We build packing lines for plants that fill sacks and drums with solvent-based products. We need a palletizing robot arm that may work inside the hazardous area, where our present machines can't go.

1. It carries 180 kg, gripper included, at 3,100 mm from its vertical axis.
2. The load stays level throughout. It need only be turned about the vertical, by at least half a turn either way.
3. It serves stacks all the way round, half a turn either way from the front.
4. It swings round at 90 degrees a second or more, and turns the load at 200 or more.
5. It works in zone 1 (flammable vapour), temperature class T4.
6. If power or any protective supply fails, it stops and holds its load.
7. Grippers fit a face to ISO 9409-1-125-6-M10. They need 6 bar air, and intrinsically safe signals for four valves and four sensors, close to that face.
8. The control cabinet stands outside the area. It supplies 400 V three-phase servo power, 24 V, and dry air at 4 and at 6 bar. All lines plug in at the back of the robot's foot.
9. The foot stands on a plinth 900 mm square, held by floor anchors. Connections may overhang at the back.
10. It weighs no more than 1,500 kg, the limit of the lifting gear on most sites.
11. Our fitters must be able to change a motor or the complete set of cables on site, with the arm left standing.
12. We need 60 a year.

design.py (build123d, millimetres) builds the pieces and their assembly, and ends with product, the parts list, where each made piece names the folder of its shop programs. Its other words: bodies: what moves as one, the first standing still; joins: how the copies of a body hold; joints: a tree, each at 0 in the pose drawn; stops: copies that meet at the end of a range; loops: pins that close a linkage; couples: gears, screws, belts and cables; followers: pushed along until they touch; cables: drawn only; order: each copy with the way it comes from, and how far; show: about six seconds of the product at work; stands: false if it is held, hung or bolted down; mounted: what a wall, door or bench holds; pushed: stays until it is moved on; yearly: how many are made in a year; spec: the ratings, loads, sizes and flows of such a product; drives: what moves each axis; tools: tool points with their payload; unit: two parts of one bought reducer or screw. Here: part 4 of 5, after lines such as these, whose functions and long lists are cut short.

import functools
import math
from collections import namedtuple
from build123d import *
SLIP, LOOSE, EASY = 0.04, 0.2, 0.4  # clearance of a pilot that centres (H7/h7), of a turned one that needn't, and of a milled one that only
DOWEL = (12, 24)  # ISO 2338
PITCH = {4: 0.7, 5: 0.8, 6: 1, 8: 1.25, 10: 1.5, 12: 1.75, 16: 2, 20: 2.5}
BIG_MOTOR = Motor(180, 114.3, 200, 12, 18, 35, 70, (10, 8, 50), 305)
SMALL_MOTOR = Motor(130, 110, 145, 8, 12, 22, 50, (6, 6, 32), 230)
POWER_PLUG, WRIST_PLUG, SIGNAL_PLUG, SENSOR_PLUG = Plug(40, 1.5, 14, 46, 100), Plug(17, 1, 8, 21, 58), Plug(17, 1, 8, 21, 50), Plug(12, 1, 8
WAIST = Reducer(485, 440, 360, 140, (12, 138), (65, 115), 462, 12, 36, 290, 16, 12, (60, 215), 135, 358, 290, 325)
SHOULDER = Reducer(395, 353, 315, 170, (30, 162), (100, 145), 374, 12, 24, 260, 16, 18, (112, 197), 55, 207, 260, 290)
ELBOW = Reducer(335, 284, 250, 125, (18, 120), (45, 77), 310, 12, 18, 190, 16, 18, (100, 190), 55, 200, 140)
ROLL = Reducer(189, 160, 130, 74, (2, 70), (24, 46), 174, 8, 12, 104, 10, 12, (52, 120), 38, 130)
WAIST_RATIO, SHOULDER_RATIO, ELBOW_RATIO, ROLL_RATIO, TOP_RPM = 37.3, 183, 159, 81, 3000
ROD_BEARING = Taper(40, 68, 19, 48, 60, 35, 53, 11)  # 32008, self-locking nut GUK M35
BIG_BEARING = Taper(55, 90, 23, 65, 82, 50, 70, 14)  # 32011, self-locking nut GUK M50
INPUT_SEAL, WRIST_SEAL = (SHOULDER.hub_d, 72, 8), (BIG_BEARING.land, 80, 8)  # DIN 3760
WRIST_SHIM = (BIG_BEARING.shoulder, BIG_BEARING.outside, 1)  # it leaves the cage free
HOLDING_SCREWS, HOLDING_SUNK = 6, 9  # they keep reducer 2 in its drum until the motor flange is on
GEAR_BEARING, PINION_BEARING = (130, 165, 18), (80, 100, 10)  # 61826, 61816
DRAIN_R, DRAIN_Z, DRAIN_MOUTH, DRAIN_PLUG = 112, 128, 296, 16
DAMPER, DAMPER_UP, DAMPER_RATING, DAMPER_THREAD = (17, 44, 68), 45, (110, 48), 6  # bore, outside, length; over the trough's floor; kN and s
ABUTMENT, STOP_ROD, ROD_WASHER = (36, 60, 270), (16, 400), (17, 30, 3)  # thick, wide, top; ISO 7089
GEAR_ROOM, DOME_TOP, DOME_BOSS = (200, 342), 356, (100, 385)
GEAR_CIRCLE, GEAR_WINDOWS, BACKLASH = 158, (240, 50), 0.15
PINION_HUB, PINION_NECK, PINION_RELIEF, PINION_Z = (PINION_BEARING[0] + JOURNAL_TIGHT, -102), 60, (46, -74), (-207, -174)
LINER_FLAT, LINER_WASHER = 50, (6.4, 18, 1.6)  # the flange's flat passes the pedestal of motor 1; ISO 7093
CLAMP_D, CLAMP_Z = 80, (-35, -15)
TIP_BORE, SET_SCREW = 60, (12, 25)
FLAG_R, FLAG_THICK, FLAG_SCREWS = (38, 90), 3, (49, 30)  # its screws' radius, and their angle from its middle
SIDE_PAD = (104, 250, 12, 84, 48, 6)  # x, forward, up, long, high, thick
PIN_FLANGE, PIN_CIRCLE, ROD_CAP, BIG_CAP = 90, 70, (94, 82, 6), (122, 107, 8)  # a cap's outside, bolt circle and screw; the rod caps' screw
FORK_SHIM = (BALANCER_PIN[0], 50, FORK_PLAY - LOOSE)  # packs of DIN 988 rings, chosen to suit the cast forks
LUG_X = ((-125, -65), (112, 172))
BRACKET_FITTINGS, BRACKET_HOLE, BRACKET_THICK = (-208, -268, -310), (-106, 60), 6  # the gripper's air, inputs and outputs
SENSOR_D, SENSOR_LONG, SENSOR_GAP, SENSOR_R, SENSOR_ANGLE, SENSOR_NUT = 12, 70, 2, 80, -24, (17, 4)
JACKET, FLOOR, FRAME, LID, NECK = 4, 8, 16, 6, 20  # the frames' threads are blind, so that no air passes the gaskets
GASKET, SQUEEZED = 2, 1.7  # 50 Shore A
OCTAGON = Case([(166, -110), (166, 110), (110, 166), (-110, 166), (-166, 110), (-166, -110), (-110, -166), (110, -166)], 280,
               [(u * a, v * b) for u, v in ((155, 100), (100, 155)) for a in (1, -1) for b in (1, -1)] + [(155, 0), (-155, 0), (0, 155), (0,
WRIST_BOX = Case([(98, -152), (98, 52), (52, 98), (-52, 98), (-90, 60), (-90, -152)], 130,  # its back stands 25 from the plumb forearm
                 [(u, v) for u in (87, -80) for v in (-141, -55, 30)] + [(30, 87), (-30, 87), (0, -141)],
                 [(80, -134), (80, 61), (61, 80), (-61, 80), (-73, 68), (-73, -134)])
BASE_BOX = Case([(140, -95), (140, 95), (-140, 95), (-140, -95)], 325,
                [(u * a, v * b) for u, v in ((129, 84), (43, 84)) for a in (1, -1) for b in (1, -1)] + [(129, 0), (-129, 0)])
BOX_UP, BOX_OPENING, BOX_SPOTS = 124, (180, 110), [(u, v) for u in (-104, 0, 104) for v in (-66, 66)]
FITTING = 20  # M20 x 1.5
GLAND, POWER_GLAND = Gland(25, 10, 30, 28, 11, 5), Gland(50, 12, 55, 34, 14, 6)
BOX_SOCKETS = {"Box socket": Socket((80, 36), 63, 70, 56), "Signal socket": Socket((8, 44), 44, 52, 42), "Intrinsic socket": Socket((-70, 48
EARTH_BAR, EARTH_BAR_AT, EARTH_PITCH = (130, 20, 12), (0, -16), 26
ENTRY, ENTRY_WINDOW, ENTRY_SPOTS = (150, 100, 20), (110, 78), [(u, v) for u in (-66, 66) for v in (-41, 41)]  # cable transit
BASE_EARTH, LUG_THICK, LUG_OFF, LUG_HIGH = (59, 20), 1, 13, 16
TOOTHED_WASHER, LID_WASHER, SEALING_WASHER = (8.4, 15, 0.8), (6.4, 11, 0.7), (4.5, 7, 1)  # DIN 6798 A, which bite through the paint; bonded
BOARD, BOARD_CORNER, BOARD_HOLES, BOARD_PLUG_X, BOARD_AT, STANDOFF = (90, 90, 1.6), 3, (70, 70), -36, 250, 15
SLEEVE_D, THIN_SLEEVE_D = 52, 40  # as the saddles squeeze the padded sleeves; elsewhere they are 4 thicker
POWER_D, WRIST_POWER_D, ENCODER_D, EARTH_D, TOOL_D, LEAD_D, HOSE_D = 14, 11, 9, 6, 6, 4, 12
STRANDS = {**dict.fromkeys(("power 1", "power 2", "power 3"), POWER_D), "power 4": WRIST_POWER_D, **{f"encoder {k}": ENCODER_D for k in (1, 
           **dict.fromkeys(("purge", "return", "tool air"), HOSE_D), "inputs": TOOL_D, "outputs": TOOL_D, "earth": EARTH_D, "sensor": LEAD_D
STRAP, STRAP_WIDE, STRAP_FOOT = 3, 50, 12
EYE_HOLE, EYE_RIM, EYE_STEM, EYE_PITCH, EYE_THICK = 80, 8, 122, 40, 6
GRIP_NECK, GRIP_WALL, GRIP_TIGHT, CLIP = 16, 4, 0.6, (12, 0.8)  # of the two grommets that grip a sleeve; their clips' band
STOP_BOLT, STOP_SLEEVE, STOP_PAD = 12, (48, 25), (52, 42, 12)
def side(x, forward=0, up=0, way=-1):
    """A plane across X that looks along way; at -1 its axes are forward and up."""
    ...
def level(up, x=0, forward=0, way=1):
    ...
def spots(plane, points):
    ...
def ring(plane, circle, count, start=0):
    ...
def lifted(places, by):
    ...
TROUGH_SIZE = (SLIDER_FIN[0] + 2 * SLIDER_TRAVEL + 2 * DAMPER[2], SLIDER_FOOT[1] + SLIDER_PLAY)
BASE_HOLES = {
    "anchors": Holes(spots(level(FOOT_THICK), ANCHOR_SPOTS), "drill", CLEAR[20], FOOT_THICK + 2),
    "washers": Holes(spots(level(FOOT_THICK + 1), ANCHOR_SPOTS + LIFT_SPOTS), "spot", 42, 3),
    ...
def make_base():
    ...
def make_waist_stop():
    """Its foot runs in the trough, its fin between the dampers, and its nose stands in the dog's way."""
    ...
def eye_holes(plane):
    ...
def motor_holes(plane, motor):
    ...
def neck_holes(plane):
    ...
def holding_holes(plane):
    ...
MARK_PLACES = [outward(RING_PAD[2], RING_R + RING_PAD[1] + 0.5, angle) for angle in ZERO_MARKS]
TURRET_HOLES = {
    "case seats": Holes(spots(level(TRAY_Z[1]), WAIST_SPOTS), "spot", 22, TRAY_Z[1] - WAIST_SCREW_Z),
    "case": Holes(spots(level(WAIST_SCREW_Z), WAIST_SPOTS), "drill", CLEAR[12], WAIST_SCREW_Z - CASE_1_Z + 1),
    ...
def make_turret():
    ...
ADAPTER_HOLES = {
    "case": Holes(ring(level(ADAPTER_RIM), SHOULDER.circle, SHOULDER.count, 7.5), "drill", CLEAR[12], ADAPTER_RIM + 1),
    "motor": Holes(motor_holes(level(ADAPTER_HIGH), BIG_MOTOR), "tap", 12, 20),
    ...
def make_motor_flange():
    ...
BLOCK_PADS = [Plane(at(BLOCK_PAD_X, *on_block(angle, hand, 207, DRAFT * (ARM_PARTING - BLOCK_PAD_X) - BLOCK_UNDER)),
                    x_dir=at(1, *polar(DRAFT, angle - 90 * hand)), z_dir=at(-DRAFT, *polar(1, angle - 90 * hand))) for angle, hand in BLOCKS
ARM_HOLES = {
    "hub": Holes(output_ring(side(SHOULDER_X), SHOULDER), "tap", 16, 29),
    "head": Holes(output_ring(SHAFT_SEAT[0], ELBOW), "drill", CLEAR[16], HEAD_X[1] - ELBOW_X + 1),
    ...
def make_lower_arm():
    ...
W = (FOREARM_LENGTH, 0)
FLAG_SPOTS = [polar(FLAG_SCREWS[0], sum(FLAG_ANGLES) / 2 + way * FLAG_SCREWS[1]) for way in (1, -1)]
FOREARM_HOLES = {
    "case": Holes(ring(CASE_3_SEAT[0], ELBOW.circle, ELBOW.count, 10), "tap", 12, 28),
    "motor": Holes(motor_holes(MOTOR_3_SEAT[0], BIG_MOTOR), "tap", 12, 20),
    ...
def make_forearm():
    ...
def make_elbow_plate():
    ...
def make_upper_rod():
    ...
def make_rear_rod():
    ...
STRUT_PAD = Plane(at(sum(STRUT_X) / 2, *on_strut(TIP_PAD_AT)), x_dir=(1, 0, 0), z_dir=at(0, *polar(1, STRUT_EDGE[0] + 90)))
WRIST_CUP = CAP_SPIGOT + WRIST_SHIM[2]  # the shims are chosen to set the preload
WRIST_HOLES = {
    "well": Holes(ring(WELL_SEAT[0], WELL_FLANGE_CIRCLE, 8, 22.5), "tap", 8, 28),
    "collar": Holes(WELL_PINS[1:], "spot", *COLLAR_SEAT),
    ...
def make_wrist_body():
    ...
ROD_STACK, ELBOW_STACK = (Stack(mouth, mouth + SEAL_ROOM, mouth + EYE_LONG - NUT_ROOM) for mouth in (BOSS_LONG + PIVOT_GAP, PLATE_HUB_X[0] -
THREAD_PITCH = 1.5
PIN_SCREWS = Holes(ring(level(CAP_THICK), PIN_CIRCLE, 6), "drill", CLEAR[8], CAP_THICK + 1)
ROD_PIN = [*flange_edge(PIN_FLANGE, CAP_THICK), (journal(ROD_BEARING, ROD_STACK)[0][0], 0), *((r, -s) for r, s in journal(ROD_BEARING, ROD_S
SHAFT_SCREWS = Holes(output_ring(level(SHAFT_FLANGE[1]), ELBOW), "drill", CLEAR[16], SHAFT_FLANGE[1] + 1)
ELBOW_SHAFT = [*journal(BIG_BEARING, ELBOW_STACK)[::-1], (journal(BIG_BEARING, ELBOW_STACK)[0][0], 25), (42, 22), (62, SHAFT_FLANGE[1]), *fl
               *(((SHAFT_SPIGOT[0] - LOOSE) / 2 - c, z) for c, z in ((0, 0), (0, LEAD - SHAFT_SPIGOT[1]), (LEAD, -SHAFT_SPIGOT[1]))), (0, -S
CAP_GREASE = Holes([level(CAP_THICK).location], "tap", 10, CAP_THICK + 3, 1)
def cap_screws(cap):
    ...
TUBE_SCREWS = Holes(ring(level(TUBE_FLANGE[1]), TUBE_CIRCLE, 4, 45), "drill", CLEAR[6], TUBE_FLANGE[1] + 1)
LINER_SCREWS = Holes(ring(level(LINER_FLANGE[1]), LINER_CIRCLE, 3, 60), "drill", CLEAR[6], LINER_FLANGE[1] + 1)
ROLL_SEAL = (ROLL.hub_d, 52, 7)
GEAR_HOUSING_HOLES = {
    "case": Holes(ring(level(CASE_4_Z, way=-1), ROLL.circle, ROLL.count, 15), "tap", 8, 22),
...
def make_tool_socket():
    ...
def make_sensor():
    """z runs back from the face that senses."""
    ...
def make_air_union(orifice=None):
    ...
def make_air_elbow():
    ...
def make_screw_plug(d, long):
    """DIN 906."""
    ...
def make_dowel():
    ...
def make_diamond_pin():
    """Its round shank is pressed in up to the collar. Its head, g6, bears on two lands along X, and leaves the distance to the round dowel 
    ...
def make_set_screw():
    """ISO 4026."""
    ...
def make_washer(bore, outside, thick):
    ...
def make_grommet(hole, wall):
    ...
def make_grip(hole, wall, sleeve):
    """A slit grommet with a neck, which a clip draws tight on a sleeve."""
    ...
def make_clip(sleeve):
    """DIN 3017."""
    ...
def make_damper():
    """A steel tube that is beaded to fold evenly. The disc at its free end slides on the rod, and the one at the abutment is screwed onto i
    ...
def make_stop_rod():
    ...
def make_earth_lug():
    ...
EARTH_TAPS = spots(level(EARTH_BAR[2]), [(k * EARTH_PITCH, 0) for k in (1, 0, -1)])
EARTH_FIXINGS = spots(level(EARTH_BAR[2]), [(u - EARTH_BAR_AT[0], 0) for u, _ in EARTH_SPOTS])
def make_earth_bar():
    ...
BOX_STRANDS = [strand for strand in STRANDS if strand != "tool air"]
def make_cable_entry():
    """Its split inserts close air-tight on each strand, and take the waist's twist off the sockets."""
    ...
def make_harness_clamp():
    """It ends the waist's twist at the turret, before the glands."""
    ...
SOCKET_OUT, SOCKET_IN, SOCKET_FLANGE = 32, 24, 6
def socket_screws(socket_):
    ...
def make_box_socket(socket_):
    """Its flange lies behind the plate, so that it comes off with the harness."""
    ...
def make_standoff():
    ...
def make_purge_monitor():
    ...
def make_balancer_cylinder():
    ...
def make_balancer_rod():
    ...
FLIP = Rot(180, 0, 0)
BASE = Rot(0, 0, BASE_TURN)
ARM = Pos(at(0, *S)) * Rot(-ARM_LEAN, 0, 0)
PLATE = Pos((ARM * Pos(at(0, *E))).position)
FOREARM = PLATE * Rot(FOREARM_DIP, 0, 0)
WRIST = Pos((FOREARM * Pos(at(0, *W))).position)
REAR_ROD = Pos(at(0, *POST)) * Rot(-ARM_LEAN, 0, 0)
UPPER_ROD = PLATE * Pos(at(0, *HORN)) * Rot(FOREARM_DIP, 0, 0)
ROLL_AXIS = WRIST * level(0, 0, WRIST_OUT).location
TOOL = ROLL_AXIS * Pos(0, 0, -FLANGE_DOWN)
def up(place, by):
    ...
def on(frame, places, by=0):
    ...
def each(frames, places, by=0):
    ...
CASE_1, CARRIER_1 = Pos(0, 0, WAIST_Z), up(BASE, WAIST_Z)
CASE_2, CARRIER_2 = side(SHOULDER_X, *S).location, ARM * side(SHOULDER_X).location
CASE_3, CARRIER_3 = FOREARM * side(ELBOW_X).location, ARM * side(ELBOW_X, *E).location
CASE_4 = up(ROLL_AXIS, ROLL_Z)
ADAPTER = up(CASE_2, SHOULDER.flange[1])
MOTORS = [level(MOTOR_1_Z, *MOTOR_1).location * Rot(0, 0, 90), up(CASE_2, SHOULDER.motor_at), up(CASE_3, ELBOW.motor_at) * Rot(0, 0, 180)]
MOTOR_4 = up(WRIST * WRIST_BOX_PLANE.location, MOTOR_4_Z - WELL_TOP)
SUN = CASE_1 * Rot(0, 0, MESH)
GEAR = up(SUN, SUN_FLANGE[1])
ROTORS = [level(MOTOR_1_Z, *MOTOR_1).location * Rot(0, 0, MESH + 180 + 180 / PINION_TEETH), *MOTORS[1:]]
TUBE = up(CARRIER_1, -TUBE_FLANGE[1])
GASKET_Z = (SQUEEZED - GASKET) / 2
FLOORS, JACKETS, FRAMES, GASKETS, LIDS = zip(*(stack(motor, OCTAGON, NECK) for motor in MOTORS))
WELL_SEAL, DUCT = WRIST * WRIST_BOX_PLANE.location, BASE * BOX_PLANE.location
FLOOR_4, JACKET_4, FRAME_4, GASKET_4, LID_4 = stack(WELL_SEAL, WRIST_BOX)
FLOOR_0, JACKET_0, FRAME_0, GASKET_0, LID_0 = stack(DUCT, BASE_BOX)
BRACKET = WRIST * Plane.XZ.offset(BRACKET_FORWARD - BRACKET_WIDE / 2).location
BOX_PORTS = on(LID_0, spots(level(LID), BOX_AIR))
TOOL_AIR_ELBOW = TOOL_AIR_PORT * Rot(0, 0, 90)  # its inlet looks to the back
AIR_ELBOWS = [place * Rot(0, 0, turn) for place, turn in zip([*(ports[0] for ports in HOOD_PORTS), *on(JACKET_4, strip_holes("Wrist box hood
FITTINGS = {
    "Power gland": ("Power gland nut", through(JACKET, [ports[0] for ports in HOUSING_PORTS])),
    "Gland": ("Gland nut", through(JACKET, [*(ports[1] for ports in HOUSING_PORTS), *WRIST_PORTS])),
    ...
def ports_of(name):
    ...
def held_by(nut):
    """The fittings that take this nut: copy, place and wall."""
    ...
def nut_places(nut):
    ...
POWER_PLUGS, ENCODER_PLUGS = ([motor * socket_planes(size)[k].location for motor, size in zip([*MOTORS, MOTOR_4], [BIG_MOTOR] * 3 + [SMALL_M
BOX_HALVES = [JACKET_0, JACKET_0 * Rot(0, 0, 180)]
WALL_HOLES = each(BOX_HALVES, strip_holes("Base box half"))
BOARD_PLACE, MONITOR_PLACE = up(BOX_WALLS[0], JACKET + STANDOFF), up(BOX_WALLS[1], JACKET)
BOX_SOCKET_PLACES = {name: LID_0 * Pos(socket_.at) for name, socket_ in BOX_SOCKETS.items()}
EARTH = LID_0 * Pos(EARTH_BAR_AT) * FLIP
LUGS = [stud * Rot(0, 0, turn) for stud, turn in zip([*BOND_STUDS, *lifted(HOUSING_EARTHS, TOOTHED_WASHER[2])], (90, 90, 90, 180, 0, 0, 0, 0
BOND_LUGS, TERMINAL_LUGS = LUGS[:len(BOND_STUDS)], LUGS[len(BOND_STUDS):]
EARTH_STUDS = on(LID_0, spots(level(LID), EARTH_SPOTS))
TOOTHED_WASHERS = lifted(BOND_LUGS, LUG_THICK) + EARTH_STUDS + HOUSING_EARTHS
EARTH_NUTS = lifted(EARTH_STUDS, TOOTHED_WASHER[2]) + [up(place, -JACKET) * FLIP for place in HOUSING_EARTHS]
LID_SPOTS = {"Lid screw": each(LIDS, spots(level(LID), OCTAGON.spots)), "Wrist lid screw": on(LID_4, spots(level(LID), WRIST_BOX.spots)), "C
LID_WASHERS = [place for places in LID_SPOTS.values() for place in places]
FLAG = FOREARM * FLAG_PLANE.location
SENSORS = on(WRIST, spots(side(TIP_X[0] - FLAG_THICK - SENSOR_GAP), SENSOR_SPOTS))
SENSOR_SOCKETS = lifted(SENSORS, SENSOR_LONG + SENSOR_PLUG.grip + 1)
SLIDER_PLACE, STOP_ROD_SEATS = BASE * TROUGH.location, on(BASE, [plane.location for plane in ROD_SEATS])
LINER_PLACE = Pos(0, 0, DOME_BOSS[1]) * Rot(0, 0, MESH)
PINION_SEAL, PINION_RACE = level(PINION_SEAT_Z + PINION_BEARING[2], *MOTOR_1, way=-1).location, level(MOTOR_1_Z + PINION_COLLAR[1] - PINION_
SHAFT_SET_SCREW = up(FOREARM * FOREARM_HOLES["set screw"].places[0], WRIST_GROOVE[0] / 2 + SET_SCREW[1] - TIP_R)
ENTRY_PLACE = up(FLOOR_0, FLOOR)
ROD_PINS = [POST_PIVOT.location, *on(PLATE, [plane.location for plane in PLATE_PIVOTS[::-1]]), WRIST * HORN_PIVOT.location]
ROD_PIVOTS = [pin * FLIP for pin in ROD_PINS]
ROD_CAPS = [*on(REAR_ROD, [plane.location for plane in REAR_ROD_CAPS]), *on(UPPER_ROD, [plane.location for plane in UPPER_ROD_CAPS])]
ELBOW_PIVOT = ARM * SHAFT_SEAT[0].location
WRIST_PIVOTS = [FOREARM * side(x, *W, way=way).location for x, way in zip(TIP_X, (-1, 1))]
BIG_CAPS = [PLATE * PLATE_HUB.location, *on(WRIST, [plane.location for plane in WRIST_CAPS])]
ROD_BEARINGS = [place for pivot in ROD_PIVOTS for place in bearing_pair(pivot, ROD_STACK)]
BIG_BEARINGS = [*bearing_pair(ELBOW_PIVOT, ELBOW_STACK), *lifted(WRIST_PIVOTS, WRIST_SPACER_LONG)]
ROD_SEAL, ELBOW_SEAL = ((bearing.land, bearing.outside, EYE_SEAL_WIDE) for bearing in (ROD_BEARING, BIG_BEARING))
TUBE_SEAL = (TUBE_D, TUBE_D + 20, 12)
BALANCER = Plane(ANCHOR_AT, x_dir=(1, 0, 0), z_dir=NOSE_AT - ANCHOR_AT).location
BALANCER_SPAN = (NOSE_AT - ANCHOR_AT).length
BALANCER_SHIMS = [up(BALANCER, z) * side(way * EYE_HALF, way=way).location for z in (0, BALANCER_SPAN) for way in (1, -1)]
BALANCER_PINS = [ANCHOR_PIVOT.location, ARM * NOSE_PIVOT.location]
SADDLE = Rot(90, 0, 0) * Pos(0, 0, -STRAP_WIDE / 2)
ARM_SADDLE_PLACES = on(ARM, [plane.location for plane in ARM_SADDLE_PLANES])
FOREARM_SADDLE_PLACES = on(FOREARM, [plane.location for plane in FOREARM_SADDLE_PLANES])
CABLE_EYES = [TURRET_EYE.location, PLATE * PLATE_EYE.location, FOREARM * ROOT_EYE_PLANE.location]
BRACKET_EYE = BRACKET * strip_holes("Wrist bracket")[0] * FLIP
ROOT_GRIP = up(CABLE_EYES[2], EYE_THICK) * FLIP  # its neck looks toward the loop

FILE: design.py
ROOT_CLIP, BRACKET_CLIP = (up(place, wall + 3 + (GRIP_NECK - CLIP[0]) / 2) for place, wall in ((ROOT_GRIP, EYE_THICK), (BRACKET_EYE, BRACKET_THICK)))
# A round dowel and a diamond pin locate the gear housing on the wrist.
*DOWELS, DIAMOND_PIN = [*on(BASE, BASE_HOLES["dowel"].places), *on(ARM, ARM_HOLES["dowels"].places), *on(WRIST, WRIST_HOLES["dowels"].places)]
# Each reducer's grease room has a fill and a drain, and each rod's eye a plug; the first plug shows whether the waist's output seal leaks.
GREASE_PLUGS = [*on(BASE, BASE_HOLES["leak check"].places), *TURRET_HOLES["vent"].places, *on(ADAPTER, ADAPTER_HOLES["fill"].places, -1), *on(ARM, ARM_HOLES["grease"].places),
                *on(FOREARM, FOREARM_HOLES["grease"].places), *on(ROLL_AXIS, GEAR_HOUSING_HOLES["grease"].places, -0.5),
                *lifted(TURRET_HOLES["fill"].places, -0.5), *each(ROD_CAPS, CAP_GREASE.places, 2)]
DRAIN = up(BASE * BASE_HOLES["drain"].places[0], -10)

# ISO 4762 socket screws, class 12.9 at reducers and stops: thread, length, places.
# Screws, but for those of lids and earth lugs, and locknuts are set with sealing threadlocker and the caps with liquid gasket, which are not drawn
SCREWS = {
    "Tube screw": (6, 25, on(TUBE, TUBE_SCREWS.places)),
    "Liner screw": (6, 20, on(LINER_PLACE, LINER_SCREWS.places, LINER_WASHER[2])),
    "Waist carrier screw": (16, 140, on(CARRIER_1, carrier_holes(WAIST, carrier_grip(WAIST)))),
    "Waist case screw": (12, 80, TURRET_HOLES["case"].places),
    "Gear screw": (8, 35, on(GEAR, GEAR_SCREWS.places)),
    "Pinion screw": (12, 30, [up(ROTORS[0], PINION_RELIEF[1] - 6) * FLIP]),
    "Input gear screw": (12, 35, [up(rotor, -reducer.motor_at) * draw_screw_seat(reducer, BIG_MOTOR) for rotor, reducer in zip(ROTORS[1:], (SHOULDER, ELBOW))]),
    "Roll gear screw": (8, 25, [up(MOTOR_4, -ROLL.motor_at) * draw_screw_seat(ROLL, SMALL_MOTOR)]),
    "Shoulder carrier screw": (16, 160, on(CARRIER_2, carrier_holes(SHOULDER, carrier_grip(SHOULDER)))),
    "Holding screw": (8, 55, on(CASE_2, holding_holes(level(SHOULDER.flange[1] - HOLDING_SUNK)))),
    "Shoulder case screw": (12, 120, on(ADAPTER, ADAPTER_HOLES["case"].places)),
    "Elbow carrier screw": (16, 110, on(ELBOW_PIVOT, SHAFT_SCREWS.places)),
    "Elbow case screw": (12, 55, on(CASE_3, case_holes(ELBOW, ELBOW.flange[0], -1))),
    "Roll case screw": (8, 40, on(CASE_4, case_holes(ROLL, ROLL.flange[0], -1))),
    "Tool flange screw": (10, 40, on(TOOL, TOOL_HOLES["screws"].places)),
    "Gear housing screw": (8, 25, on(ROLL_AXIS, GEAR_HOUSING_HOLES["flange"].places)),
    "Motor screw": (12, 35, each(MOTORS, motor_holes(level(BIG_MOTOR.flange), BIG_MOTOR))),
    "Wrist motor screw": (8, 30, on(MOTOR_4, motor_holes(level(SMALL_MOTOR.flange), SMALL_MOTOR))),
    "Neck screw": (8, 45, each(FLOORS, neck_holes(level(FLOOR)))),
    **{name: (6, 16, lifted(places, LID_WASHER[2])) for name, places in LID_SPOTS.items()},
    "Wrist floor screw": (6, 20, on(FLOOR_4, spots(level(FLOOR), WELL_SPOTS))),
    "Duct screw": (8, 25, on(FLOOR_0, spots(level(FLOOR), BOX_SPOTS))),
    "Socket screw": (4, 12, on(LID_0, spots(level(LID), SOCKET_SPOTS))),
    "Earth screw": (8, 30, on(EARTH, EARTH_FIXINGS)),
    "Bonding screw": (8, 12, lifted(BOND_LUGS, LUG_THICK + TOOTHED_WASHER[2])),
    "Terminal screw": (8, 16, lifted(TERMINAL_LUGS, LUG_THICK)),
    "Entry screw": (6, 30, on(ENTRY_PLACE, spots(level(ENTRY[2]), ENTRY_SPOTS))),
    "Shoulder stop screw": (STOP_BOLT, 20, TURRET_HOLES["stops"].places),
    "Flag screw": (4, 10, on(FLAG, spots(level(FLAG_THICK), FLAG_SPOTS))),
    "Box wall screw": (4, 12, lifted(WALL_HOLES, SEALING_WASHER[2])),
    "Board screw": (4, 8, on(BOARD_PLACE, spots(level(BOARD[2]), BOARD_SPOTS))),
    "Pin screw": (8, 20, each(ROD_PINS, PIN_SCREWS.places)),
    "Balancer screw": (8, 20, each(BALANCER_PINS, PIN_SCREWS.places)),
    "Rod cap screw": (6, 20, each(ROD_CAPS, cap_screws(ROD_CAP).places)),
    "Big cap screw": (8, 20, each(BIG_CAPS, cap_screws(BIG_CAP).places)),
    "Saddle screw": (8, 16, on(ARM, ARM_HOLES["saddles"].places, STRAP) + on(FOREARM, FOREARM_HOLES["saddles"].places, STRAP)),
    "Eye screw": (8, 20, each(CABLE_EYES, eye_holes(level(EYE_THICK)))),
    "Bracket screw": (8, 20, on(WRIST, WRIST_HOLES["bracket"].places, BRACKET_THICK)),
}


def placed(piece, places):
    return [place * piece for place in places]


def screws(name):
    d, long, places = SCREWS[name]
    return placed(make_screw(d, long), places)


if __name__ == "__main__":
    assembly = Compound(children=[
        BASE * make_base(),  # Base-1
        Location() * make_turret(),  # Turret-1
        ARM * make_lower_arm(),  # Lower arm-1
        FOREARM * make_forearm(),  # Forearm-1
        PLATE * make_elbow_plate(),  # Elbow plate-1
        REAR_ROD * make_rear_rod(),  # Rear rod-1
        UPPER_ROD * make_upper_rod(),  # Upper rod-1
        WRIST * make_wrist_body(),  # Wrist body-1
        ROLL_AXIS * make_gear_housing(),  # Gear housing-1
        TOOL * make_tool_flange(),  # Tool flange-1
        ADAPTER * make_motor_flange(),  # Motor flange-1
        TUBE * make_cable_tube(),  # Cable tube-1
        up(TUBE, GASKET_Z - SQUEEZED) * make_tube_gasket(),  # Tube gasket-1
        LINER_PLACE * make_tube_liner(),  # Tube liner-1
        *placed(make_washer(*LINER_WASHER), on(LINER_PLACE, LINER_SCREWS.places)),  # Liner washer
        up(BASE, DOME_BOSS[1] + CLAMP_Z[0]) * make_harness_clamp(),  # Harness clamp-1
        SLIDER_PLACE * make_waist_stop(),  # Waist stop-1
        *placed(make_damper(), lifted(STOP_ROD_SEATS, -ABUTMENT[0] - DAMPER[2])),  # Crash damper
        up(STOP_ROD_SEATS[0], (STOP_ROD[1] - TROUGH_SIZE[0]) / 2 - ABUTMENT[0]) * make_stop_rod(),  # Stop rod-1
        *placed(make_washer(*ROD_WASHER), STOP_ROD_SEATS),  # Stop washer
        *placed(make_nut(STOP_ROD[0], 24, 14.8), lifted(STOP_ROD_SEATS, ROD_WASHER[2])),  # Stop nut
        *placed(make_zero_mark(), MARK_PLACES),  # Zero mark
        GEAR * make_centre_gear(),  # Centre gear-1
        ROTORS[0] * make_pinion(),  # Pinion-1
        up(ROTORS[0], PINION_RELIEF[1] - 6) * make_pinion_washer(),  # Pinion washer-1
        CASE_1 * make_reducer_case(WAIST, tapped=True),  # Waist case-1
        CARRIER_1 * make_reducer_carrier(WAIST),  # Waist carrier-1
        SUN * make_sun(),  # Waist sun-1
        CASE_2 * make_reducer_case(SHOULDER),  # Shoulder case-1
        CARRIER_2 * make_reducer_carrier(SHOULDER),  # Shoulder carrier-1
        up(ROTORS[1], -SHOULDER.motor_at) * make_input_gear(SHOULDER, BIG_MOTOR),  # Shoulder input gear-1
        CASE_3 * make_reducer_case(ELBOW),  # Elbow case-1
        CARRIER_3 * make_reducer_carrier(ELBOW),  # Elbow carrier-1
        up(ROTORS[2], -ELBOW.motor_at) * make_input_gear(ELBOW, BIG_MOTOR),  # Elbow input gear-1
        CASE_4 * make_reducer_case(ROLL),  # Roll case-1
        CASE_4 * make_reducer_carrier(ROLL),  # Roll carrier-1
        up(MOTOR_4, -ROLL.motor_at) * make_input_gear(ROLL, SMALL_MOTOR),  # Roll input gear-1
        up(CASE_1, groove_z(WAIST)) * make_oring(oring_bore(WAIST)),  # Waist O-ring-1
        up(CASE_2, groove_z(SHOULDER)) * make_oring(oring_bore(SHOULDER)),  # Shoulder O-ring-1
        up(CASE_3, groove_z(ELBOW)) * make_oring(oring_bore(ELBOW)),  # Elbow O-ring-1
        up(CASE_4, groove_z(ROLL)) * make_oring(oring_bore(ROLL)),  # Roll O-ring-1
        up(CARRIER_1, GROOVE[0] / 2) * make_oring(WAIST.face_ring),  # Waist face O-ring-1
        up(CARRIER_2, GROOVE[0] / 2) * make_oring(SHOULDER.face_ring),  # Shoulder face O-ring-1
        Pos(0, 0, GEAR_ROOM[1]) * make_inner_ring(*GEAR_BEARING),  # Gear bearing inner-1
        Pos(0, 0, GEAR_ROOM[1]) * make_outer_ring(*GEAR_BEARING),  # Gear bearing outer-1
        PINION_RACE * make_inner_ring(*PINION_BEARING),  # Pinion bearing inner-1
        PINION_RACE * make_outer_ring(*PINION_BEARING),  # Pinion bearing outer-1
        PINION_SEAL * make_lip_seal(*PINION_BEARING),  # Pinion seal-1
        Pos(0, 0, DOME_BOSS[1] - 5) * FLIP * make_lip_seal(*TUBE_SEAL),  # Tube seal-1
        *placed(make_lip_seal(*INPUT_SEAL), [up(motor, -16) * FLIP for motor in MOTORS[1:]]),  # Input seal
        up(MOTOR_4, -23) * FLIP * make_lip_seal(*ROLL_SEAL),  # Roll seal-1
        *placed(make_motor_frame(BIG_MOTOR), MOTORS),  # Motor frame
        *placed(make_motor_stator(BIG_MOTOR), MOTORS),  # Motor stator
        *placed(make_motor_rotor(BIG_MOTOR), ROTORS),  # Motor rotor
        *placed(make_motor_brake(BIG_MOTOR), MOTORS),  # Motor brake
        *placed(make_motor_encoder(BIG_MOTOR), MOTORS),  # Motor encoder
        *placed(make_key(BIG_MOTOR), each(ROTORS, [key_plane(BIG_MOTOR).location])),  # Motor key
        MOTOR_4 * make_motor_frame(SMALL_MOTOR),  # Wrist motor frame-1
        MOTOR_4 * make_motor_stator(SMALL_MOTOR),  # Wrist motor stator-1
        MOTOR_4 * make_motor_rotor(SMALL_MOTOR),  # Wrist motor rotor-1
        MOTOR_4 * make_motor_brake(SMALL_MOTOR),  # Wrist motor brake-1
        MOTOR_4 * make_motor_encoder(SMALL_MOTOR),  # Wrist motor encoder-1
        MOTOR_4 * key_plane(SMALL_MOTOR).location * make_key(SMALL_MOTOR),  # Wrist motor key-1
        *placed(make_plug(POWER_PLUG), POWER_PLUGS[:3]),  # Motor plug
        POWER_PLUGS[3] * make_plug(WRIST_PLUG),  # Wrist motor plug-1
        *placed(make_plug(SIGNAL_PLUG), ENCODER_PLUGS),  # Encoder plug
        FLAG * make_tip_flag(),  # Tip flag-1
        *placed(make_sensor(), SENSORS),  # Limit sensor
        *placed(make_nut(SENSOR_D, *SENSOR_NUT), on(WRIST, WRIST_HOLES["sensors"].places)),  # Sensor nut
        *placed(make_plug(SENSOR_PLUG), SENSOR_SOCKETS),  # Sensor plug
        *placed(make_neck_gasket(), lifted(MOTORS, GASKET_Z)),  # Neck gasket
        *placed(make_neck(), lifted(MOTORS, SQUEEZED)),  # Neck
        *placed(make_housing_floor(), FLOORS),  # Housing floor
        *placed(make_housing_hood(), JACKETS),  # Housing hood
        *placed(make_housing_gland_wall(), JACKETS),  # Housing gland wall
        *placed(make_housing_frame(), FRAMES),  # Housing frame
        *placed(make_housing_gasket(), GASKETS),  # Housing gasket
        *placed(make_housing_lid(), LIDS),  # Housing lid
        up(WELL_SEAL, GASKET_Z) * make_well_gasket(),  # Well gasket-1
        FLOOR_4 * make_wrist_box_floor(),  # Wrist box floor-1
        JACKET_4 * make_wrist_box_hood(),  # Wrist box hood-1
        JACKET_4 * make_wrist_box_gland_wall(),  # Wrist box gland wall-1
        FRAME_4 * make_wrist_box_frame(),  # Wrist box frame-1
        GASKET_4 * make_wrist_box_gasket(),  # Wrist box gasket-1
        LID_4 * make_wrist_box_lid(),  # Wrist box lid-1
        up(DUCT, GASKET_Z) * make_duct_gasket(),  # Duct gasket-1
        FLOOR_0 * make_base_box_floor(),  # Base box floor-1
        *placed(make_base_box_half(), BOX_HALVES),  # Base box half
        FRAME_0 * make_base_box_frame(),  # Base box frame-1

        GASKET_0 * make_base_box_gasket(),  # Base box gasket-1
        LID_0 * make_connector_plate(),  # Connector plate-1
        BOX_SOCKET_PLACES["Box socket"] * make_box_socket(BOX_SOCKETS["Box socket"]),  # Box socket-1
        BOX_SOCKET_PLACES["Signal socket"] * make_box_socket(BOX_SOCKETS["Signal socket"]),  # Signal socket-1
        BOX_SOCKET_PLACES["Intrinsic socket"] * make_box_socket(BOX_SOCKETS["Intrinsic socket"]),  # Intrinsic socket-1
        EARTH * make_earth_bar(),  # Earth bar-1
        *placed(make_nut(8, 13, 6.8), EARTH_NUTS),  # Earth nut
        *placed(make_washer(*TOOTHED_WASHER), TOOTHED_WASHERS),  # Toothed washer
        *placed(make_washer(*LID_WASHER), LID_WASHERS),  # Lid washer
        *placed(make_washer(*SEALING_WASHER), WALL_HOLES),  # Sealing washer
        *placed(make_earth_lug(), LUGS),  # Earth lug
        ENTRY_PLACE * make_cable_entry(),  # Cable entry-1
        BOARD_PLACE * make_battery_board(),  # Battery board-1
        *placed(make_standoff(), on(BOARD_PLACE, spots(level(-STANDOFF), BOARD_SPOTS))),  # Standoff
        MONITOR_PLACE * make_purge_monitor(),  # Purge monitor-1
        *placed(make_gland(POWER_GLAND), ports_of("Power gland")),  # Power gland
        *placed(make_gland(GLAND), ports_of("Gland")),  # Gland
        *placed(make_air_union(), ports_of("Air union")),  # Air union
        *placed(make_air_elbow(), [*AIR_ELBOWS, TOOL_AIR_ELBOW]),  # Air elbow
        BOX_PORTS[0] * make_air_union(ORIFICE),  # Air restrictor-1
        BOX_PORTS[2] * make_relief_valve(),  # Relief valve-1
        *placed(make_tool_socket(), ports_of("Tool socket")),  # Tool socket
        *placed(make_gland_nut(POWER_GLAND), nut_places("Power gland nut")),  # Power gland nut
        *placed(make_gland_nut(GLAND), nut_places("Gland nut")),  # Gland nut
        *placed(make_nut(FITTING, 30, 10), nut_places("Union nut")),  # Union nut
        *placed(make_rod_pin(), ROD_PINS),  # Rod pin
        *placed(make_cone(ROD_BEARING), ROD_BEARINGS),  # Rod bearing cone
        *placed(make_cup(ROD_BEARING), ROD_BEARINGS),  # Rod bearing cup
        *placed(make_locknut(ROD_BEARING), lifted(ROD_PIVOTS, ROD_STACK.nut)),  # Rod locknut
        *placed(make_lip_seal(*ROD_SEAL), lifted(ROD_PIVOTS, ROD_STACK.mouth)),  # Rod seal
        *placed(make_rod_cap(), ROD_CAPS),  # Rod cap
        ELBOW_PIVOT * make_elbow_shaft(),  # Elbow shaft-1
        up(ELBOW_PIVOT, ELBOW_STACK.mouth) * make_lip_seal(*ELBOW_SEAL),  # Elbow seal-1
        up(ELBOW_PIVOT, ELBOW_STACK.nut) * make_locknut(BIG_BEARING),  # Elbow locknut-1
        FOREARM * side(LUG_X[0][0] + WRIST_CUP, *W, way=1).location * make_wrist_shaft(),  # Wrist shaft-1
        SHAFT_SET_SCREW * make_set_screw(),  # Set screw-1
        *placed(make_wrist_spacer(), WRIST_PIVOTS),  # Wrist spacer
        *placed(make_cone(BIG_BEARING), BIG_BEARINGS),  # Big bearing cone
        *placed(make_cup(BIG_BEARING), BIG_BEARINGS),  # Big bearing cup
        *placed(make_lip_seal(*WRIST_SEAL), lifted(WRIST_PIVOTS, 12)),  # Wrist seal
        *placed(make_washer(WRIST_SHIM[0], WRIST_SHIM[1] - LOOSE, WRIST_SHIM[2]), lifted(BIG_CAPS[1:], -WRIST_CUP)),  # Wrist shim
        *placed(make_big_cap(), BIG_CAPS),  # Big cap
        BALANCER * make_balancer_cylinder(),  # Balancer cylinder-1
        up(BALANCER, BALANCER_SPAN) * make_balancer_rod(),  # Balancer rod-1
        *placed(make_balancer_pin(), BALANCER_PINS),  # Balancer pin
        *placed(make_washer(FORK_SHIM[0] + 0.1, *FORK_SHIM[1:]), BALANCER_SHIMS),  # Balancer shim
        *placed(make_dowel(), lifted(DOWELS, -DOWEL[1] / 2)),  # Dowel
        up(DIAMOND_PIN, -DOWEL[1] / 2) * make_diamond_pin(),  # Diamond pin-1
        *placed(make_stop_sleeve(), TURRET_HOLES["stops"].places),  # Stop sleeve
        *placed(make_stop_pad(), on(ARM, [plane.location for plane in BLOCK_PADS])),  # Stop pad
        WRIST * STRUT_PAD.location * make_tip_pad(),  # Tip pad-1
        FOREARM * side(*SIDE_PAD[:3], way=1).location * make_side_pad(),  # Side pad-1
        *placed(make_screw_plug(10, 8), GREASE_PLUGS),  # Grease plug
        DRAIN * make_screw_plug(DRAIN_PLUG, 10),  # Drain plug-1
        *placed(make_arm_saddle(), each(ARM_SADDLE_PLACES, [SADDLE])),  # Arm saddle
        *placed(make_forearm_saddle(), each(FOREARM_SADDLE_PLACES, [SADDLE])),  # Forearm saddle
        *placed(make_cable_eye(), CABLE_EYES),  # Cable eye
        *placed(make_grommet(EYE_HOLE, EYE_THICK), CABLE_EYES[:2]),  # Eye grommet
        ROOT_GRIP * make_grip(EYE_HOLE, EYE_THICK, SLEEVE_D),  # Root grommet-1
        ROOT_CLIP * make_clip(SLEEVE_D),  # Root clamp-1
        BRACKET_EYE * make_grip(BRACKET_HOLE[1], BRACKET_THICK, THIN_SLEEVE_D),  # Bracket grommet-1
        BRACKET_CLIP * make_clip(THIN_SLEEVE_D),  # Bracket clamp-1
        BRACKET * make_wrist_bracket(),  # Wrist bracket-1
        *screws("Tube screw"),  # Tube screw
        *screws("Liner screw"),  # Liner screw
        *screws("Waist carrier screw"),  # Waist carrier screw
        *screws("Waist case screw"),  # Waist case screw
        *screws("Gear screw"),  # Gear screw
        *screws("Pinion screw"),  # Pinion screw
        *screws("Input gear screw"),  # Input gear screw
        *screws("Roll gear screw"),  # Roll gear screw
        *screws("Shoulder carrier screw"),  # Shoulder carrier screw
        *screws("Holding screw"),  # Holding screw
        *screws("Shoulder case screw"),  # Shoulder case screw
        *screws("Elbow carrier screw"),  # Elbow carrier screw
        *screws("Elbow case screw"),  # Elbow case screw
        *screws("Roll case screw"),  # Roll case screw
        *screws("Tool flange screw"),  # Tool flange screw
        *screws("Gear housing screw"),  # Gear housing screw
        *screws("Motor screw"),  # Motor screw
        *screws("Wrist motor screw"),  # Wrist motor screw
        *screws("Neck screw"),  # Neck screw
        *screws("Lid screw"),  # Lid screw
        *screws("Wrist floor screw"),  # Wrist floor screw
        *screws("Wrist lid screw"),  # Wrist lid screw
        *screws("Duct screw"),  # Duct screw
        *screws("Connector plate screw"),  # Connector plate screw
        *screws("Socket screw"),  # Socket screw
        *screws("Earth screw"),  # Earth screw
        *screws("Bonding screw"),  # Bonding screw
        *screws("Terminal screw"),  # Terminal screw
        *screws("Entry screw"),  # Entry screw
        *screws("Shoulder stop screw"),  # Shoulder stop screw
        *screws("Flag screw"),  # Flag screw
        *screws("Box wall screw"),  # Box wall screw
        *screws("Board screw"),  # Board screw
        *screws("Pin screw"),  # Pin screw
        *screws("Balancer screw"),  # Balancer screw
        *screws("Rod cap screw"),  # Rod cap screw
        *screws("Big cap screw"),  # Big cap screw
        *screws("Saddle screw"),  # Saddle screw
        *screws("Eye screw"),  # Eye screw
        *screws("Bracket screw"),  # Bracket screw
    ])


# ================================================================ the product
YELLOW, BLACK, GREY = "#f5ae0a paint", "#17181b paint", "#3c4046 paint"
IRON, CAST_ALUMINIUM, SHEET, RUBBER = "ductile iron", "aluminium A356", "aluminium 5052-H32", "rubber NBR"
BIG_MOTOR_NAME = "AC servo motor 400 V 7 kW, 45 N m at 1500 rpm, 180 frame, with 24 V brake, absolute encoder and PTC thermal protector"
SMALL_MOTOR_NAME = "AC servo motor 400 V 2 kW, 9.6 N m at 2000 rpm, 130 frame, with 24 V brake, absolute encoder and PTC thermal protector"
REDUCER_NAMES = {"Waist": f"hollow cycloidal reducer, RV type with output seal, 4900 N m, {WAIST_RATIO}:1", "Shoulder": f"cycloidal reducer, RV type with output seal, 7000 N m, {SHOULDER_RATIO}:1",
                 "Elbow": f"cycloidal reducer, RV type with output seal, 4900 N m, {ELBOW_RATIO}:1", "Roll": f"cycloidal reducer, RV type with output seal, 780 N m, {ROLL_RATIO}:1"}
BALANCER_NAME = "nitrogen gas spring 30 kN, stroke 190, with bushed eyes and charging valve"


def made(material, finish, *names):
    return {name: {"folder": name.lower().replace(" ", "_"), "material": material, "finish": finish} for name in names}


def bought(name, grams, finish="steel", material="steel", threads=()):
    return {"bought": name, "grams": grams, "finish": finish, "material": material, **({"threads": list(threads)} if threads else {})}


def threads(places, d, depth, pitch=None, male=False):
    return [{"male": male, "d": d, "pitch": pitch or PITCH[d], "from": list(place.position), "to": list(up(place, -depth).position)} for place in places]


def plug_thread(plug, place=Location(), male=False):
    return threads([place], plug.thread, plug.grip, plug.pitch, male)


def motor_pieces(prefix, motor, name, grams):
    power, signal = (plug_thread(plug, plane.location, True) for plug, plane in zip((POWER_PLUG if motor is BIG_MOTOR else WRIST_PLUG, SIGNAL_PLUG), socket_planes(motor)))
    on_brake, on_frame = (power, ()) if motor is BIG_MOTOR else ((), power)
    return {f"{prefix} frame": bought(name, grams[0], BLACK, "aluminium", on_frame), f"{prefix} stator": bought(name, grams[1], "copper"),
            f"{prefix} rotor": bought(name, grams[2], threads=threads([level(-motor.reach, way=-1).location], motor.bolt, 2.4 * motor.bolt)),
            f"{prefix} brake": bought(name, grams[3], "blackened steel", threads=on_brake), f"{prefix} encoder": bought(name, grams[4], "#a01818 plastic", "aluminium", signal),
            f"{prefix} key": bought("parallel key DIN 6885 A {} x {} x {}".format(*motor.key), grams[5])}


def seal(shaft, outside, wide, compound="NBR"):
    return bought(f"shaft seal DIN 3760 {shaft} x {outside} x {wide} {compound}", round(outside / 3), "black rubber", f"rubber {compound}")


def gland_pieces(name, size, cable_d, grams, nut_grams):
    return {name: bought(f"split Ex cable gland M{size.thread} x 1.5 for {cable_d} cable, with sealing washer", grams, "nickel", "brass", threads([Location()], size.thread, size.long, 1.5, True)),
            f"{name} nut": bought(f"gland locknut M{size.thread} x 1.5", nut_grams, "nickel", "brass", threads([level(size.nut).location], size.thread, size.nut, 1.5))}


def locknut_thread(bearing):
    return threads([level(bearing.nut_wide).location], bearing.thread, bearing.nut_wide, THREAD_PITCH)


FITTING_THREAD = threads([Location()], FITTING, FITTING_LONG, 1.5, True)
PAINTED_SCREWS = ("Shoulder case screw", "Elbow case screw", "Elbow carrier screw", "Roll case screw", "Rod cap screw", "Big cap screw", "Pin screw")
PIECES = {
    **made(IRON, YELLOW, "Base", "Turret", "Lower arm", "Elbow plate", "Rear rod", "Upper rod", "Motor flange"),
    **made(CAST_ALUMINIUM, YELLOW, "Forearm", "Wrist body"),
    **made("aluminium 6061-T6", YELLOW, "Gear housing"),
    **made("alloy steel 42CrMo4", YELLOW, "Rod pin", "Elbow shaft"),
    **made("alloy steel 42CrMo4", "blackened steel", "Balancer pin", "Wrist shaft", "Tool flange", "Waist stop"),
    **made("acetal (POM)", "black plastic", "Tube liner"),
    **made("steel C45", YELLOW, "Rod cap", "Big cap"),
    **made("steel C45", "blackened steel", "Wrist spacer", "Cable tube", "Pinion washer"),
    **made("case-hardening steel 16MnCr5", "steel", "Centre gear", "Pinion"),
    **made(SHEET, BLACK, "Neck", "Housing floor", "Housing hood", "Housing gland wall", "Housing frame", "Housing lid",
           "Wrist box floor", "Wrist box hood", "Wrist box gland wall", "Wrist box frame", "Wrist box lid"),
    **made(SHEET, GREY, "Base box floor", "Base box half", "Base box frame", "Connector plate"),
    **made(RUBBER, "black rubber", "Neck gasket", "Housing gasket", "Well gasket", "Wrist box gasket", "Duct gasket", "Base box gasket", "Tube gasket", "Side pad", "Stop pad", "Tip pad", "Stop sleeve"),
    **made("mild steel S235", BLACK, "Arm saddle", "Forearm saddle", "Cable eye", "Wrist bracket", "Tip flag"),
    **made("mild steel S235", YELLOW, "Zero mark"),
    **made("FR4", "green plastic", "Battery board"),
    "Waist case": bought(REDUCER_NAMES["Waist"], 44000, threads=threads(case_holes(WAIST, WAIST.flange[1]), WAIST.bolt, WAIST.flange[1] - WAIST.flange[0])),
    "Waist carrier": bought(REDUCER_NAMES["Waist"], 60000),
    "Waist sun": bought(REDUCER_NAMES["Waist"], 6500, threads=threads(ring(level(SUN_FLANGE[1]), GEAR_CIRCLE, 6, 30), 8, 12)),
    "Shoulder case": bought(REDUCER_NAMES["Shoulder"], 28000), "Shoulder carrier": bought(REDUCER_NAMES["Shoulder"], 73000), "Shoulder input gear": bought(REDUCER_NAMES["Shoulder"], 1000),
    "Elbow case": bought(REDUCER_NAMES["Elbow"], 15000, YELLOW), "Elbow input gear": bought(REDUCER_NAMES["Elbow"], 1000),
    "Elbow carrier": bought(REDUCER_NAMES["Elbow"], 41000, threads=threads(carrier_holes(ELBOW, 0, -1), ELBOW.out_bolt, 2.2 * ELBOW.out_bolt)),
    "Roll case": bought(REDUCER_NAMES["Roll"], 2800, YELLOW), "Roll input gear": bought(REDUCER_NAMES["Roll"], 400),
    "Roll carrier": bought(REDUCER_NAMES["Roll"], 4400, threads=threads(carrier_holes(ROLL, 0, -1), ROLL.out_bolt, 2.2 * ROLL.out_bolt)),
    **{f"{name} O-ring": {"bought": f"ORING {oring_bore(reducer)}x{ORING_CORD}"} for name, reducer in zip(REDUCER_NAMES, (WAIST, SHOULDER, ELBOW, ROLL))},
    **{f"{name} face O-ring": {"bought": f"ORING {reducer.face_ring}x{ORING_CORD}"} for name, reducer in (("Waist", WAIST), ("Shoulder", SHOULDER))},
    **motor_pieces("Motor", BIG_MOTOR, BIG_MOTOR_NAME, (6500, 11000, 8000, 3900, 600, 30)),
    **motor_pieces("Wrist motor", SMALL_MOTOR, SMALL_MOTOR_NAME, (2200, 3600, 2500, 1400, 300, 9)),
    "Gear bearing inner": bought("ball bearing 61826 C3", 480), "Gear bearing outer": bought("ball bearing 61826 C3", 440),
    "Pinion bearing inner": bought("ball bearing 61816-2RZ C3, greased for life", 80), "Pinion bearing outer": bought("ball bearing 61816-2RZ C3, greased for life", 70),
    "Rod bearing cone": bought("tapered roller bearing 32008", 180), "Rod bearing cup": bought("tapered roller bearing 32008", 100),
    "Big bearing cone": bought("tapered roller bearing 32011", 360), "Big bearing cup": bought("tapered roller bearing 32011", 200),
    "Rod locknut": bought("self-locking slotted nut GUK M35 x 1.5", 80, threads=locknut_thread(ROD_BEARING)),
    "Elbow locknut": bought("self-locking slotted nut GUK M50 x 1.5", 170, threads=locknut_thread(BIG_BEARING)),
    "Pinion seal": seal(*PINION_BEARING, "FKM"), "Tube seal": seal(*TUBE_SEAL), "Input seal": seal(*INPUT_SEAL), "Roll seal": seal(*ROLL_SEAL),
    "Rod seal": seal(*ROD_SEAL), "Elbow seal": seal(*ELBOW_SEAL), "Wrist seal": seal(*WRIST_SEAL), "Wrist shim": bought("bearing shim {} x {} x {}".format(*WRIST_SHIM), 8),
    "Balancer cylinder": bought(BALANCER_NAME, 17000, BLACK), "Balancer rod": bought(BALANCER_NAME, 8000, "blackened steel"),
    "Balancer shim": bought("shim rings DIN 988 {} x {}, a pack of {}".format(*FORK_SHIM), 22),
    **{name: bought(f"keyed circular plug M{plug.thread}, {kind}", grams, "nickel", "brass", plug_thread(plug)) for name, plug, kind, grams in (
        ("Motor plug", POWER_PLUG, "power, 630 V 70 A", 380), ("Wrist motor plug", WRIST_PLUG, "power, 630 V 20 A", 55), ("Encoder plug", SIGNAL_PLUG, "signal, 12 contacts", 45),
        ("Sensor plug", SENSOR_PLUG, "signal, 4 contacts", 15))},
    "Limit sensor": bought("intrinsically safe inductive safety sensor M12 x 1, flush, NAMUR 8.2 V, range 4", 30, "nickel", "brass",
                           threads([level(SENSOR_LONG).location], SENSOR_D, SENSOR_LONG, 1, True) + plug_thread(SENSOR_PLUG, level(SENSOR_LONG + SENSOR_PLUG.grip + 1).location, True)),
    "Sensor nut": bought("sensor locknut M12 x 1", 4, "nickel", "brass", threads([level(SENSOR_NUT[1]).location], SENSOR_D, SENSOR_NUT[1], 1)),
    "Crash damper": bought("single-use steel crash damper {1} x {2} for an M16 rod, {3} kN over a stroke of {4}".format(*DAMPER, *DAMPER_RATING), 340, "zinc",
                           threads=threads([level(DAMPER[2]).location], STOP_ROD[0], DAMPER_THREAD)),
    "Stop rod": {"bought": "ROD M{}x{}".format(*STOP_ROD)}, "Stop washer": {"bought": f"ISO7089 M{STOP_ROD[0]}"}, "Stop nut": {"bought": f"ISO4032 M{STOP_ROD[0]}"},
    "Cable entry": bought("split air-tight Ex cable transit {} x {} with gasket and {count} gripping inserts".format(*ENTRY, count=len(BOX_STRANDS) + 1), 600, "aluminium", "aluminium"),
    "Harness clamp": bought(f"slit strain-relief insert {CLAMP_D} for {len(STRANDS)} cables", 90, "black rubber", RUBBER),
    "Earth bar": bought("earth bar {} x {} x {} with three M8 terminals".format(*EARTH_BAR), 240, "brass", "brass", threads(EARTH_TAPS, 8, EARTH_BAR[2])),
    "Toothed washer": bought("toothed washer DIN 6798 A 8.4", 1), "Lid washer": bought("toothed washer DIN 6798 A 6.4", 0.4),
    "Sealing washer": bought("bonded sealing washer M4", 0.2), "Liner washer": bought("large washer ISO 7093 M6", 3),
    "Earth lug": bought("right-angle crimp ring lug M8, 10 mm2", 6, "tin", "copper"),
    "Eye grommet": bought(f"edge grommet for a hole of {EYE_HOLE}", 12, "black rubber", RUBBER),
    **{f"{name} grommet": bought(f"slit strain-relief grommet with neck, for a hole of {hole} and a sleeve of {sleeve}", grams, "black rubber", RUBBER)
       for name, hole, sleeve, grams in (("Root", EYE_HOLE, SLEEVE_D, 65), ("Bracket", BRACKET_HOLE[1], THIN_SLEEVE_D, 38))},
    **{f"{name} clamp": bought(f"worm-drive hose clip DIN 3017, {size} x {CLIP[0]}", 25, "blackened steel") for name, size in (("Root", "50 to 70"), ("Bracket", "40 to 60"))},
    **gland_pieces("Gland", GLAND, "9 to 11", 110, 12), **gland_pieces("Power gland", POWER_GLAND, POWER_D, 420, 32),
    "Air restrictor": bought(f"push-in bulkhead union M20 x 1.5 for 12 hose, with {ORIFICE} orifice and sealing washer", 60, "nickel", "brass", FITTING_THREAD),
    "Relief valve": bought("relief valve M20 x 1.5, 250 mbar 300 L/min, with spark barrier and sealing washer", 140, "nickel", "brass", FITTING_THREAD),
    "Tool socket": bought("keyed intrinsically safe bulkhead socket M20 x 1.5, 24 V, 8 contacts", 60, "nickel", "brass", FITTING_THREAD),
    "Air union": bought("push-in bulkhead union M20 x 1.5 for 12 hose, with sealing washer", 60, "nickel", "brass", FITTING_THREAD),
    "Air elbow": bought("push-in bulkhead swivel elbow M20 x 1.5 for 12 hose, with sealing washer", 90, "nickel", "brass", FITTING_THREAD),
    "Union nut": {"bought": "ISO4035 M20x1.5"}, "Earth nut": {"bought": "ISO4032 M8"}, "Dowel": {"bought": "ISO2338 {}x{}".format(*DOWEL)},
    "Diamond pin": bought("hardened diamond locating pin {} x {} with collar, shank p6, head g6".format(*DOWEL), 19),
    "Set screw": {"bought": "ISO4026 M{}x{}".format(*SET_SCREW)},
    **{name: bought(f"keyed Ex flange socket with gasket and potted tails, {kind}", grams, finish, "aluminium", threads(socket_screws(BOX_SOCKETS[name]), 4, SOCKET_FLANGE)) for name, kind, grams, finish in (
        ("Box socket", "size 40, 630 V, 9 x 70 A, earth and 16 x 22 A", 600, "nickel"), ("Signal socket", "size 28, 50 V, 37 contacts", 250, "nickel"),
        ("Intrinsic socket", "size 18, intrinsically safe 24 V, 22 contacts", 90, "#2050a0 paint"))},
    "Standoff": bought("hexagon spacer M4 x 15", 4, "brass", "brass", threads([level(STANDOFF).location], 4, STANDOFF)),
    "Purge monitor": bought("intrinsically safe purge pressure and flow monitor 24 V 1 W with outlet valve", 600, "#2050a0 paint", "aluminium", threads(spots(level(0, way=-1), BOARD_SPOTS), 4, 10)),
    "Grease plug": bought("taper screw plug DIN 906 M10 x 1", 4, YELLOW, threads=threads([Location()], 10, 8, 1, True)),
    "Drain plug": bought(f"taper screw plug DIN 906 M{DRAIN_PLUG} x 1.5", 12, YELLOW, threads=threads([Location()], DRAIN_PLUG, 10, 1.5, True)),
    **{name: {"bought": f"ISO4762 M{d}x{long}", **({"finish": YELLOW} if name in PAINTED_SCREWS else {"finish": "blackened steel"} if "stop" in name else {})} for name, (d, long, _) in SCREWS.items()},
}
for shaft, bearing, (start, end) in (("Rod pin", ROD_BEARING, (1 - ROD_STACK.nut, ROD_PIN[-1][1])), ("Elbow shaft", BIG_BEARING, (ELBOW_STACK.nut - 1, ELBOW_SHAFT[0][1]))):
    PIECES[shaft]["threads"] = [{"male": True, "d": bearing.thread, "pitch": THREAD_PITCH, "from": [0, 0, start], "to": [0, 0, end]}]
for casting, holes in (("Base", BASE_HOLES["tool air"]), ("Wrist body", WRIST_HOLES["sensors"])):
    PIECES[casting]["threads"] = threads(holes.places, holes.d, holes.depth, holes.pitch)


def one(k, *names):
    """Copy k of each of these pieces."""
    return [f"{name}-{k}" for name in names]


def run(name, first, count):
    return [f"{name}-{k}" for k in range(first, first + count)]


def nth(name, k, count):
    """The k-th set of so many copies."""
    return run(name, (k - 1) * count + 1, count)


def all_of(*names):
    return [copy for name in names for copy in run(name, 1, len(SCREWS[name][2]))]


def motor_unit(k, prefix="Motor"):
    return one(k, *(f"{prefix} {part}" for part in ("frame", "stator", "brake", "encoder")))


def fitted(name, *ks):
    """Copies of a bulkhead fitting, each followed by its nut."""
    nut = FITTINGS[name][0]
    copies = [copy for copy, _, _ in held_by(nut)]
    return [copy for k in ks for copy in (f"{name}-{k}", f"{nut}-{copies.index(f'{name}-{k}') + 1}")]


def bonded(*ks):
    return [copy for k in ks for copy in one(k, "Earth lug", "Toothed washer", "Bonding screw")]


def terminal(k):
    """The earth terminal of a motor's housing."""
    return [f"Toothed washer-{len(BOND_LUGS) + len(EARTH_STUDS) + k}", f"Earth lug-{len(BOND_LUGS) + k}", f"Terminal screw-{k}", f"Earth nut-{len(EARTH_STUDS) + k}"]


def lid_washers(k):
    """Those of a large housing; 4 is the wrist's box, and 5 the base's."""
    counts = [len(case.spots) for case in (OCTAGON, OCTAGON, OCTAGON, WRIST_BOX, BASE_BOX)]
    return run("Lid washer", sum(counts[:k - 1]) + 1, counts[k - 1])


def housing_weldment(k):
    return one(k, "Neck", "Housing floor", "Housing hood", "Housing gland wall", "Housing frame")


def drive_parts(k):
    """What stands still on a large motor: its housing and fittings too."""
    return [*motor_unit(k), *housing_weldment(k), *one(k, "Neck gasket", "Housing gasket", "Housing lid", "Motor plug", "Encoder plug"), *nth("Motor screw", k, 4), *nth("Neck screw", k, 8), *nth("Lid screw", k, 12),
            *(copy for name in ("Power gland", "Gland", "Air union", "Air elbow") for copy in fitted(name, k)), *terminal(k), *lid_washers(k), *bonded(7 + k)]


def pin_parts(k):
    return [*one(k, "Rod pin", "Rod locknut"), *nth("Rod bearing cone", k, 2), *nth("Pin screw", k, 6)]


def eye_parts(k):
    return [*one(k, "Rod seal", "Rod cap"), *nth("Rod bearing cup", k, 2), *nth("Rod cap screw", k, 6), f"Grease plug-{10 + k}"]


WRIST_WELDMENT = one(1, "Wrist box floor", "Wrist box hood", "Wrist box gland wall", "Wrist box frame")
BOX_WELDMENT = ["Base box floor-1", "Base box half-1", "Base box half-2", "Base box frame-1"]
BODIES = {
    "base": ["Base-1"],
    "waist stop": ["Waist stop-1"],
    "turret": [*one(1, "Turret", "Waist case", "Waist O-ring", "Gear bearing outer", "Pinion bearing outer", "Pinion seal", "Tube seal", "Shoulder case", "Shoulder O-ring", "Motor flange", "Input seal",
                    "Balancer pin", "Cable eye", "Eye grommet", "Tube liner", "Harness clamp"), *all_of("Waist case screw", "Holding screw", "Shoulder case screw", "Shoulder stop screw", "Liner screw"),
               *run("Liner washer", 1, 3), *run("Zero mark", 1, 2), *drive_parts(1), *drive_parts(2), *pin_parts(1), *nth("Balancer screw", 1, 6), *run("Stop sleeve", 1, 2), *run("Grease plug", 2, 2), "Grease plug-10", *nth("Eye screw", 1, 2), *bonded(5, 6)],
    "waist gear": [*one(1, "Waist sun", "Centre gear", "Gear bearing inner"), *all_of("Gear screw")],
    "waist rotor": one(1, "Motor rotor", "Motor key", "Pinion", "Pinion washer", "Pinion screw", "Pinion bearing inner"),
    "lower arm": [*one(1, "Lower arm", "Shoulder carrier", "Elbow carrier", "Elbow shaft", "Elbow locknut", "Shoulder face O-ring"), *run("Stop pad", 1, 2), *all_of("Shoulder carrier screw", "Elbow carrier screw"),
                  *run("Big bearing cone", 1, 2), "Balancer pin-2", *nth("Balancer screw", 2, 6), *bonded(7), *run("Dowel", 2, 2), *run("Grease plug", 4, 2), *run("Arm saddle", 1, 2), *run("Saddle screw", 1, 4)],
    "shoulder rotor": [*one(2, "Motor rotor", "Motor key"), "Shoulder input gear-1", "Input gear screw-1"],
    "forearm": [*one(1, "Forearm", "Elbow case", "Elbow O-ring", "Wrist shaft", "Set screw", "Side pad", "Tip flag", "Root grommet", "Root clamp"), "Input seal-2", *all_of("Elbow case screw", "Flag screw"), *drive_parts(3),
                "Cable eye-3", *nth("Eye screw", 3, 2), *run("Wrist spacer", 1, 2), *run("Big bearing cone", 3, 2), *run("Grease plug", 6, 2), *run("Forearm saddle", 1, 3), *run("Saddle screw", 5, 6)],
    "elbow rotor": [*one(3, "Motor rotor", "Motor key"), "Elbow input gear-1", "Input gear screw-2"],
    "plate": [*one(1, "Elbow plate", "Elbow seal", "Big cap"), *run("Big bearing cup", 1, 2), *nth("Big cap screw", 1, 6), *pin_parts(2), *pin_parts(3), *one(2, "Cable eye", "Eye grommet"), *nth("Eye screw", 2, 2)],
    "rear rod": ["Rear rod-1", *eye_parts(1), *eye_parts(2)],
    "upper rod": ["Upper rod-1", *eye_parts(3), *eye_parts(4)],
    "wrist": [*one(1, "Wrist body", "Gear housing", "Roll case", "Roll O-ring", "Roll seal", "Well gasket", "Wrist box gasket", "Wrist box lid", "Wrist bracket", "Bracket grommet", "Bracket clamp"), *WRIST_WELDMENT, *motor_unit(1, "Wrist motor"),
              *all_of("Roll case screw", "Gear housing screw", "Wrist motor screw", "Wrist floor screw", "Wrist lid screw", "Bracket screw"), *pin_parts(4), *run("Big bearing cup", 3, 2),
              "Dowel-4", "Diamond pin-1", *run("Wrist seal", 1, 2), *run("Wrist shim", 1, 2), *run("Big cap", 2, 2), *run("Big cap screw", 7, 12), *run("Grease plug", 8, 2),
              *(copy for k in (1, 2) for copy in one(k, "Limit sensor", "Sensor nut", "Sensor plug")), *terminal(4), *lid_washers(4), *bonded(11),
              *one(1, "Wrist motor plug", "Tip pad"), "Encoder plug-4", *fitted("Gland", 4, 5), *fitted("Air elbow", 4, 5, 6), *fitted("Tool socket", 1, 2)],
    "flange": [*one(1, "Tool flange", "Roll carrier"), *all_of("Tool flange screw")],
    "flange rotor": one(1, "Wrist motor rotor", "Wrist motor key", "Roll input gear", "Roll gear screw"),
    "balancer": ["Balancer cylinder-1", *nth("Balancer shim", 1, 2)],
    "balancer rod": ["Balancer rod-1", *nth("Balancer shim", 2, 2)],
}


def welds(floor, first, second, frame):
    """TIG seams, all round and tight."""
    return [[a, b, "weld"] for a, b in ((floor, first), (floor, second), (first, second), (frame, first), (frame, second))]


EYES = ["Rear rod-1", "Rear rod-1", "Upper rod-1", "Upper rod-1"]

BIG_SEATS = [("Elbow shaft-1", "Elbow plate-1")] * 2 + [("Wrist shaft-1", "Wrist body-1")] * 2
JOINS = [
    *(join for k in (1, 2, 3) for join in [*welds(*housing_weldment(k)[1:]), [f"Neck-{k}", f"Housing floor-{k}", "weld"]]), *welds(*WRIST_WELDMENT), *welds(*BOX_WELDMENT),
    *([a, b, "press"] for a, b in (
        *((f"Rod bearing cone-{k + 1}", f"Rod pin-{k // 2 + 1}") for k in range(8)), *((f"Rod bearing cup-{k + 1}", EYES[k // 2]) for k in range(8)),
        *((f"Rod seal-{k + 1}", eye) for k, eye in enumerate(EYES)), ("Elbow seal-1", "Elbow plate-1"), *((f"Wrist seal-{k}", "Wrist body-1") for k in (1, 2)),
        *((f"Stop sleeve-{k}", f"Shoulder stop screw-{k}") for k in (1, 2)),
        *((f"Big bearing {ring_}-{k + 1}", seat) for k, seats in enumerate(BIG_SEATS) for ring_, seat in zip(("cone", "cup"), seats)),
        ("Gear bearing inner-1", "Waist sun-1"), ("Pinion bearing inner-1", "Pinion-1"), ("Harness clamp-1", "Tube liner-1"),
        ("Root grommet-1", "Cable eye-3"), ("Bracket grommet-1", "Wrist bracket-1"),
        ("Pinion seal-1", "Turret-1"), ("Tube seal-1", "Turret-1"), ("Input seal-1", "Motor flange-1"), ("Input seal-2", "Forearm-1"), ("Roll seal-1", "Gear housing-1"))),
    *([f"Dowel-{k}", f"{casting}-1", "press"] for k, casting in enumerate(("Base", "Lower arm", "Lower arm", "Wrist body"), 1)), ["Diamond pin-1", "Wrist body-1", "press"],
    ["Side pad-1", "Forearm-1", "glue"], ["Stop pad-1", "Lower arm-1", "glue"], ["Stop pad-2", "Lower arm-1", "glue"], ["Tip pad-1", "Wrist body-1", "glue"],
    *([f"Zero mark-{k}", "Turret-1", "glue"] for k in (1, 2)), *([f"{name} clamp-1", f"{name} grommet-1", "clamp"] for name in ("Root", "Bracket")),
]


def way_of(place, local=(0, 0, 1)):
    return list((place * Pos(local)).position - place.position)


def top_speed(ratio):
    return math.floor(TOP_RPM * 360 / 60 / ratio)


def hinge(name, on_, moves, place, axis=None, **more):
    return {"name": name, "type": "hinge", "on": on_, "moves": moves, "at": list(place.position), "axis": axis or way_of(place), **more}
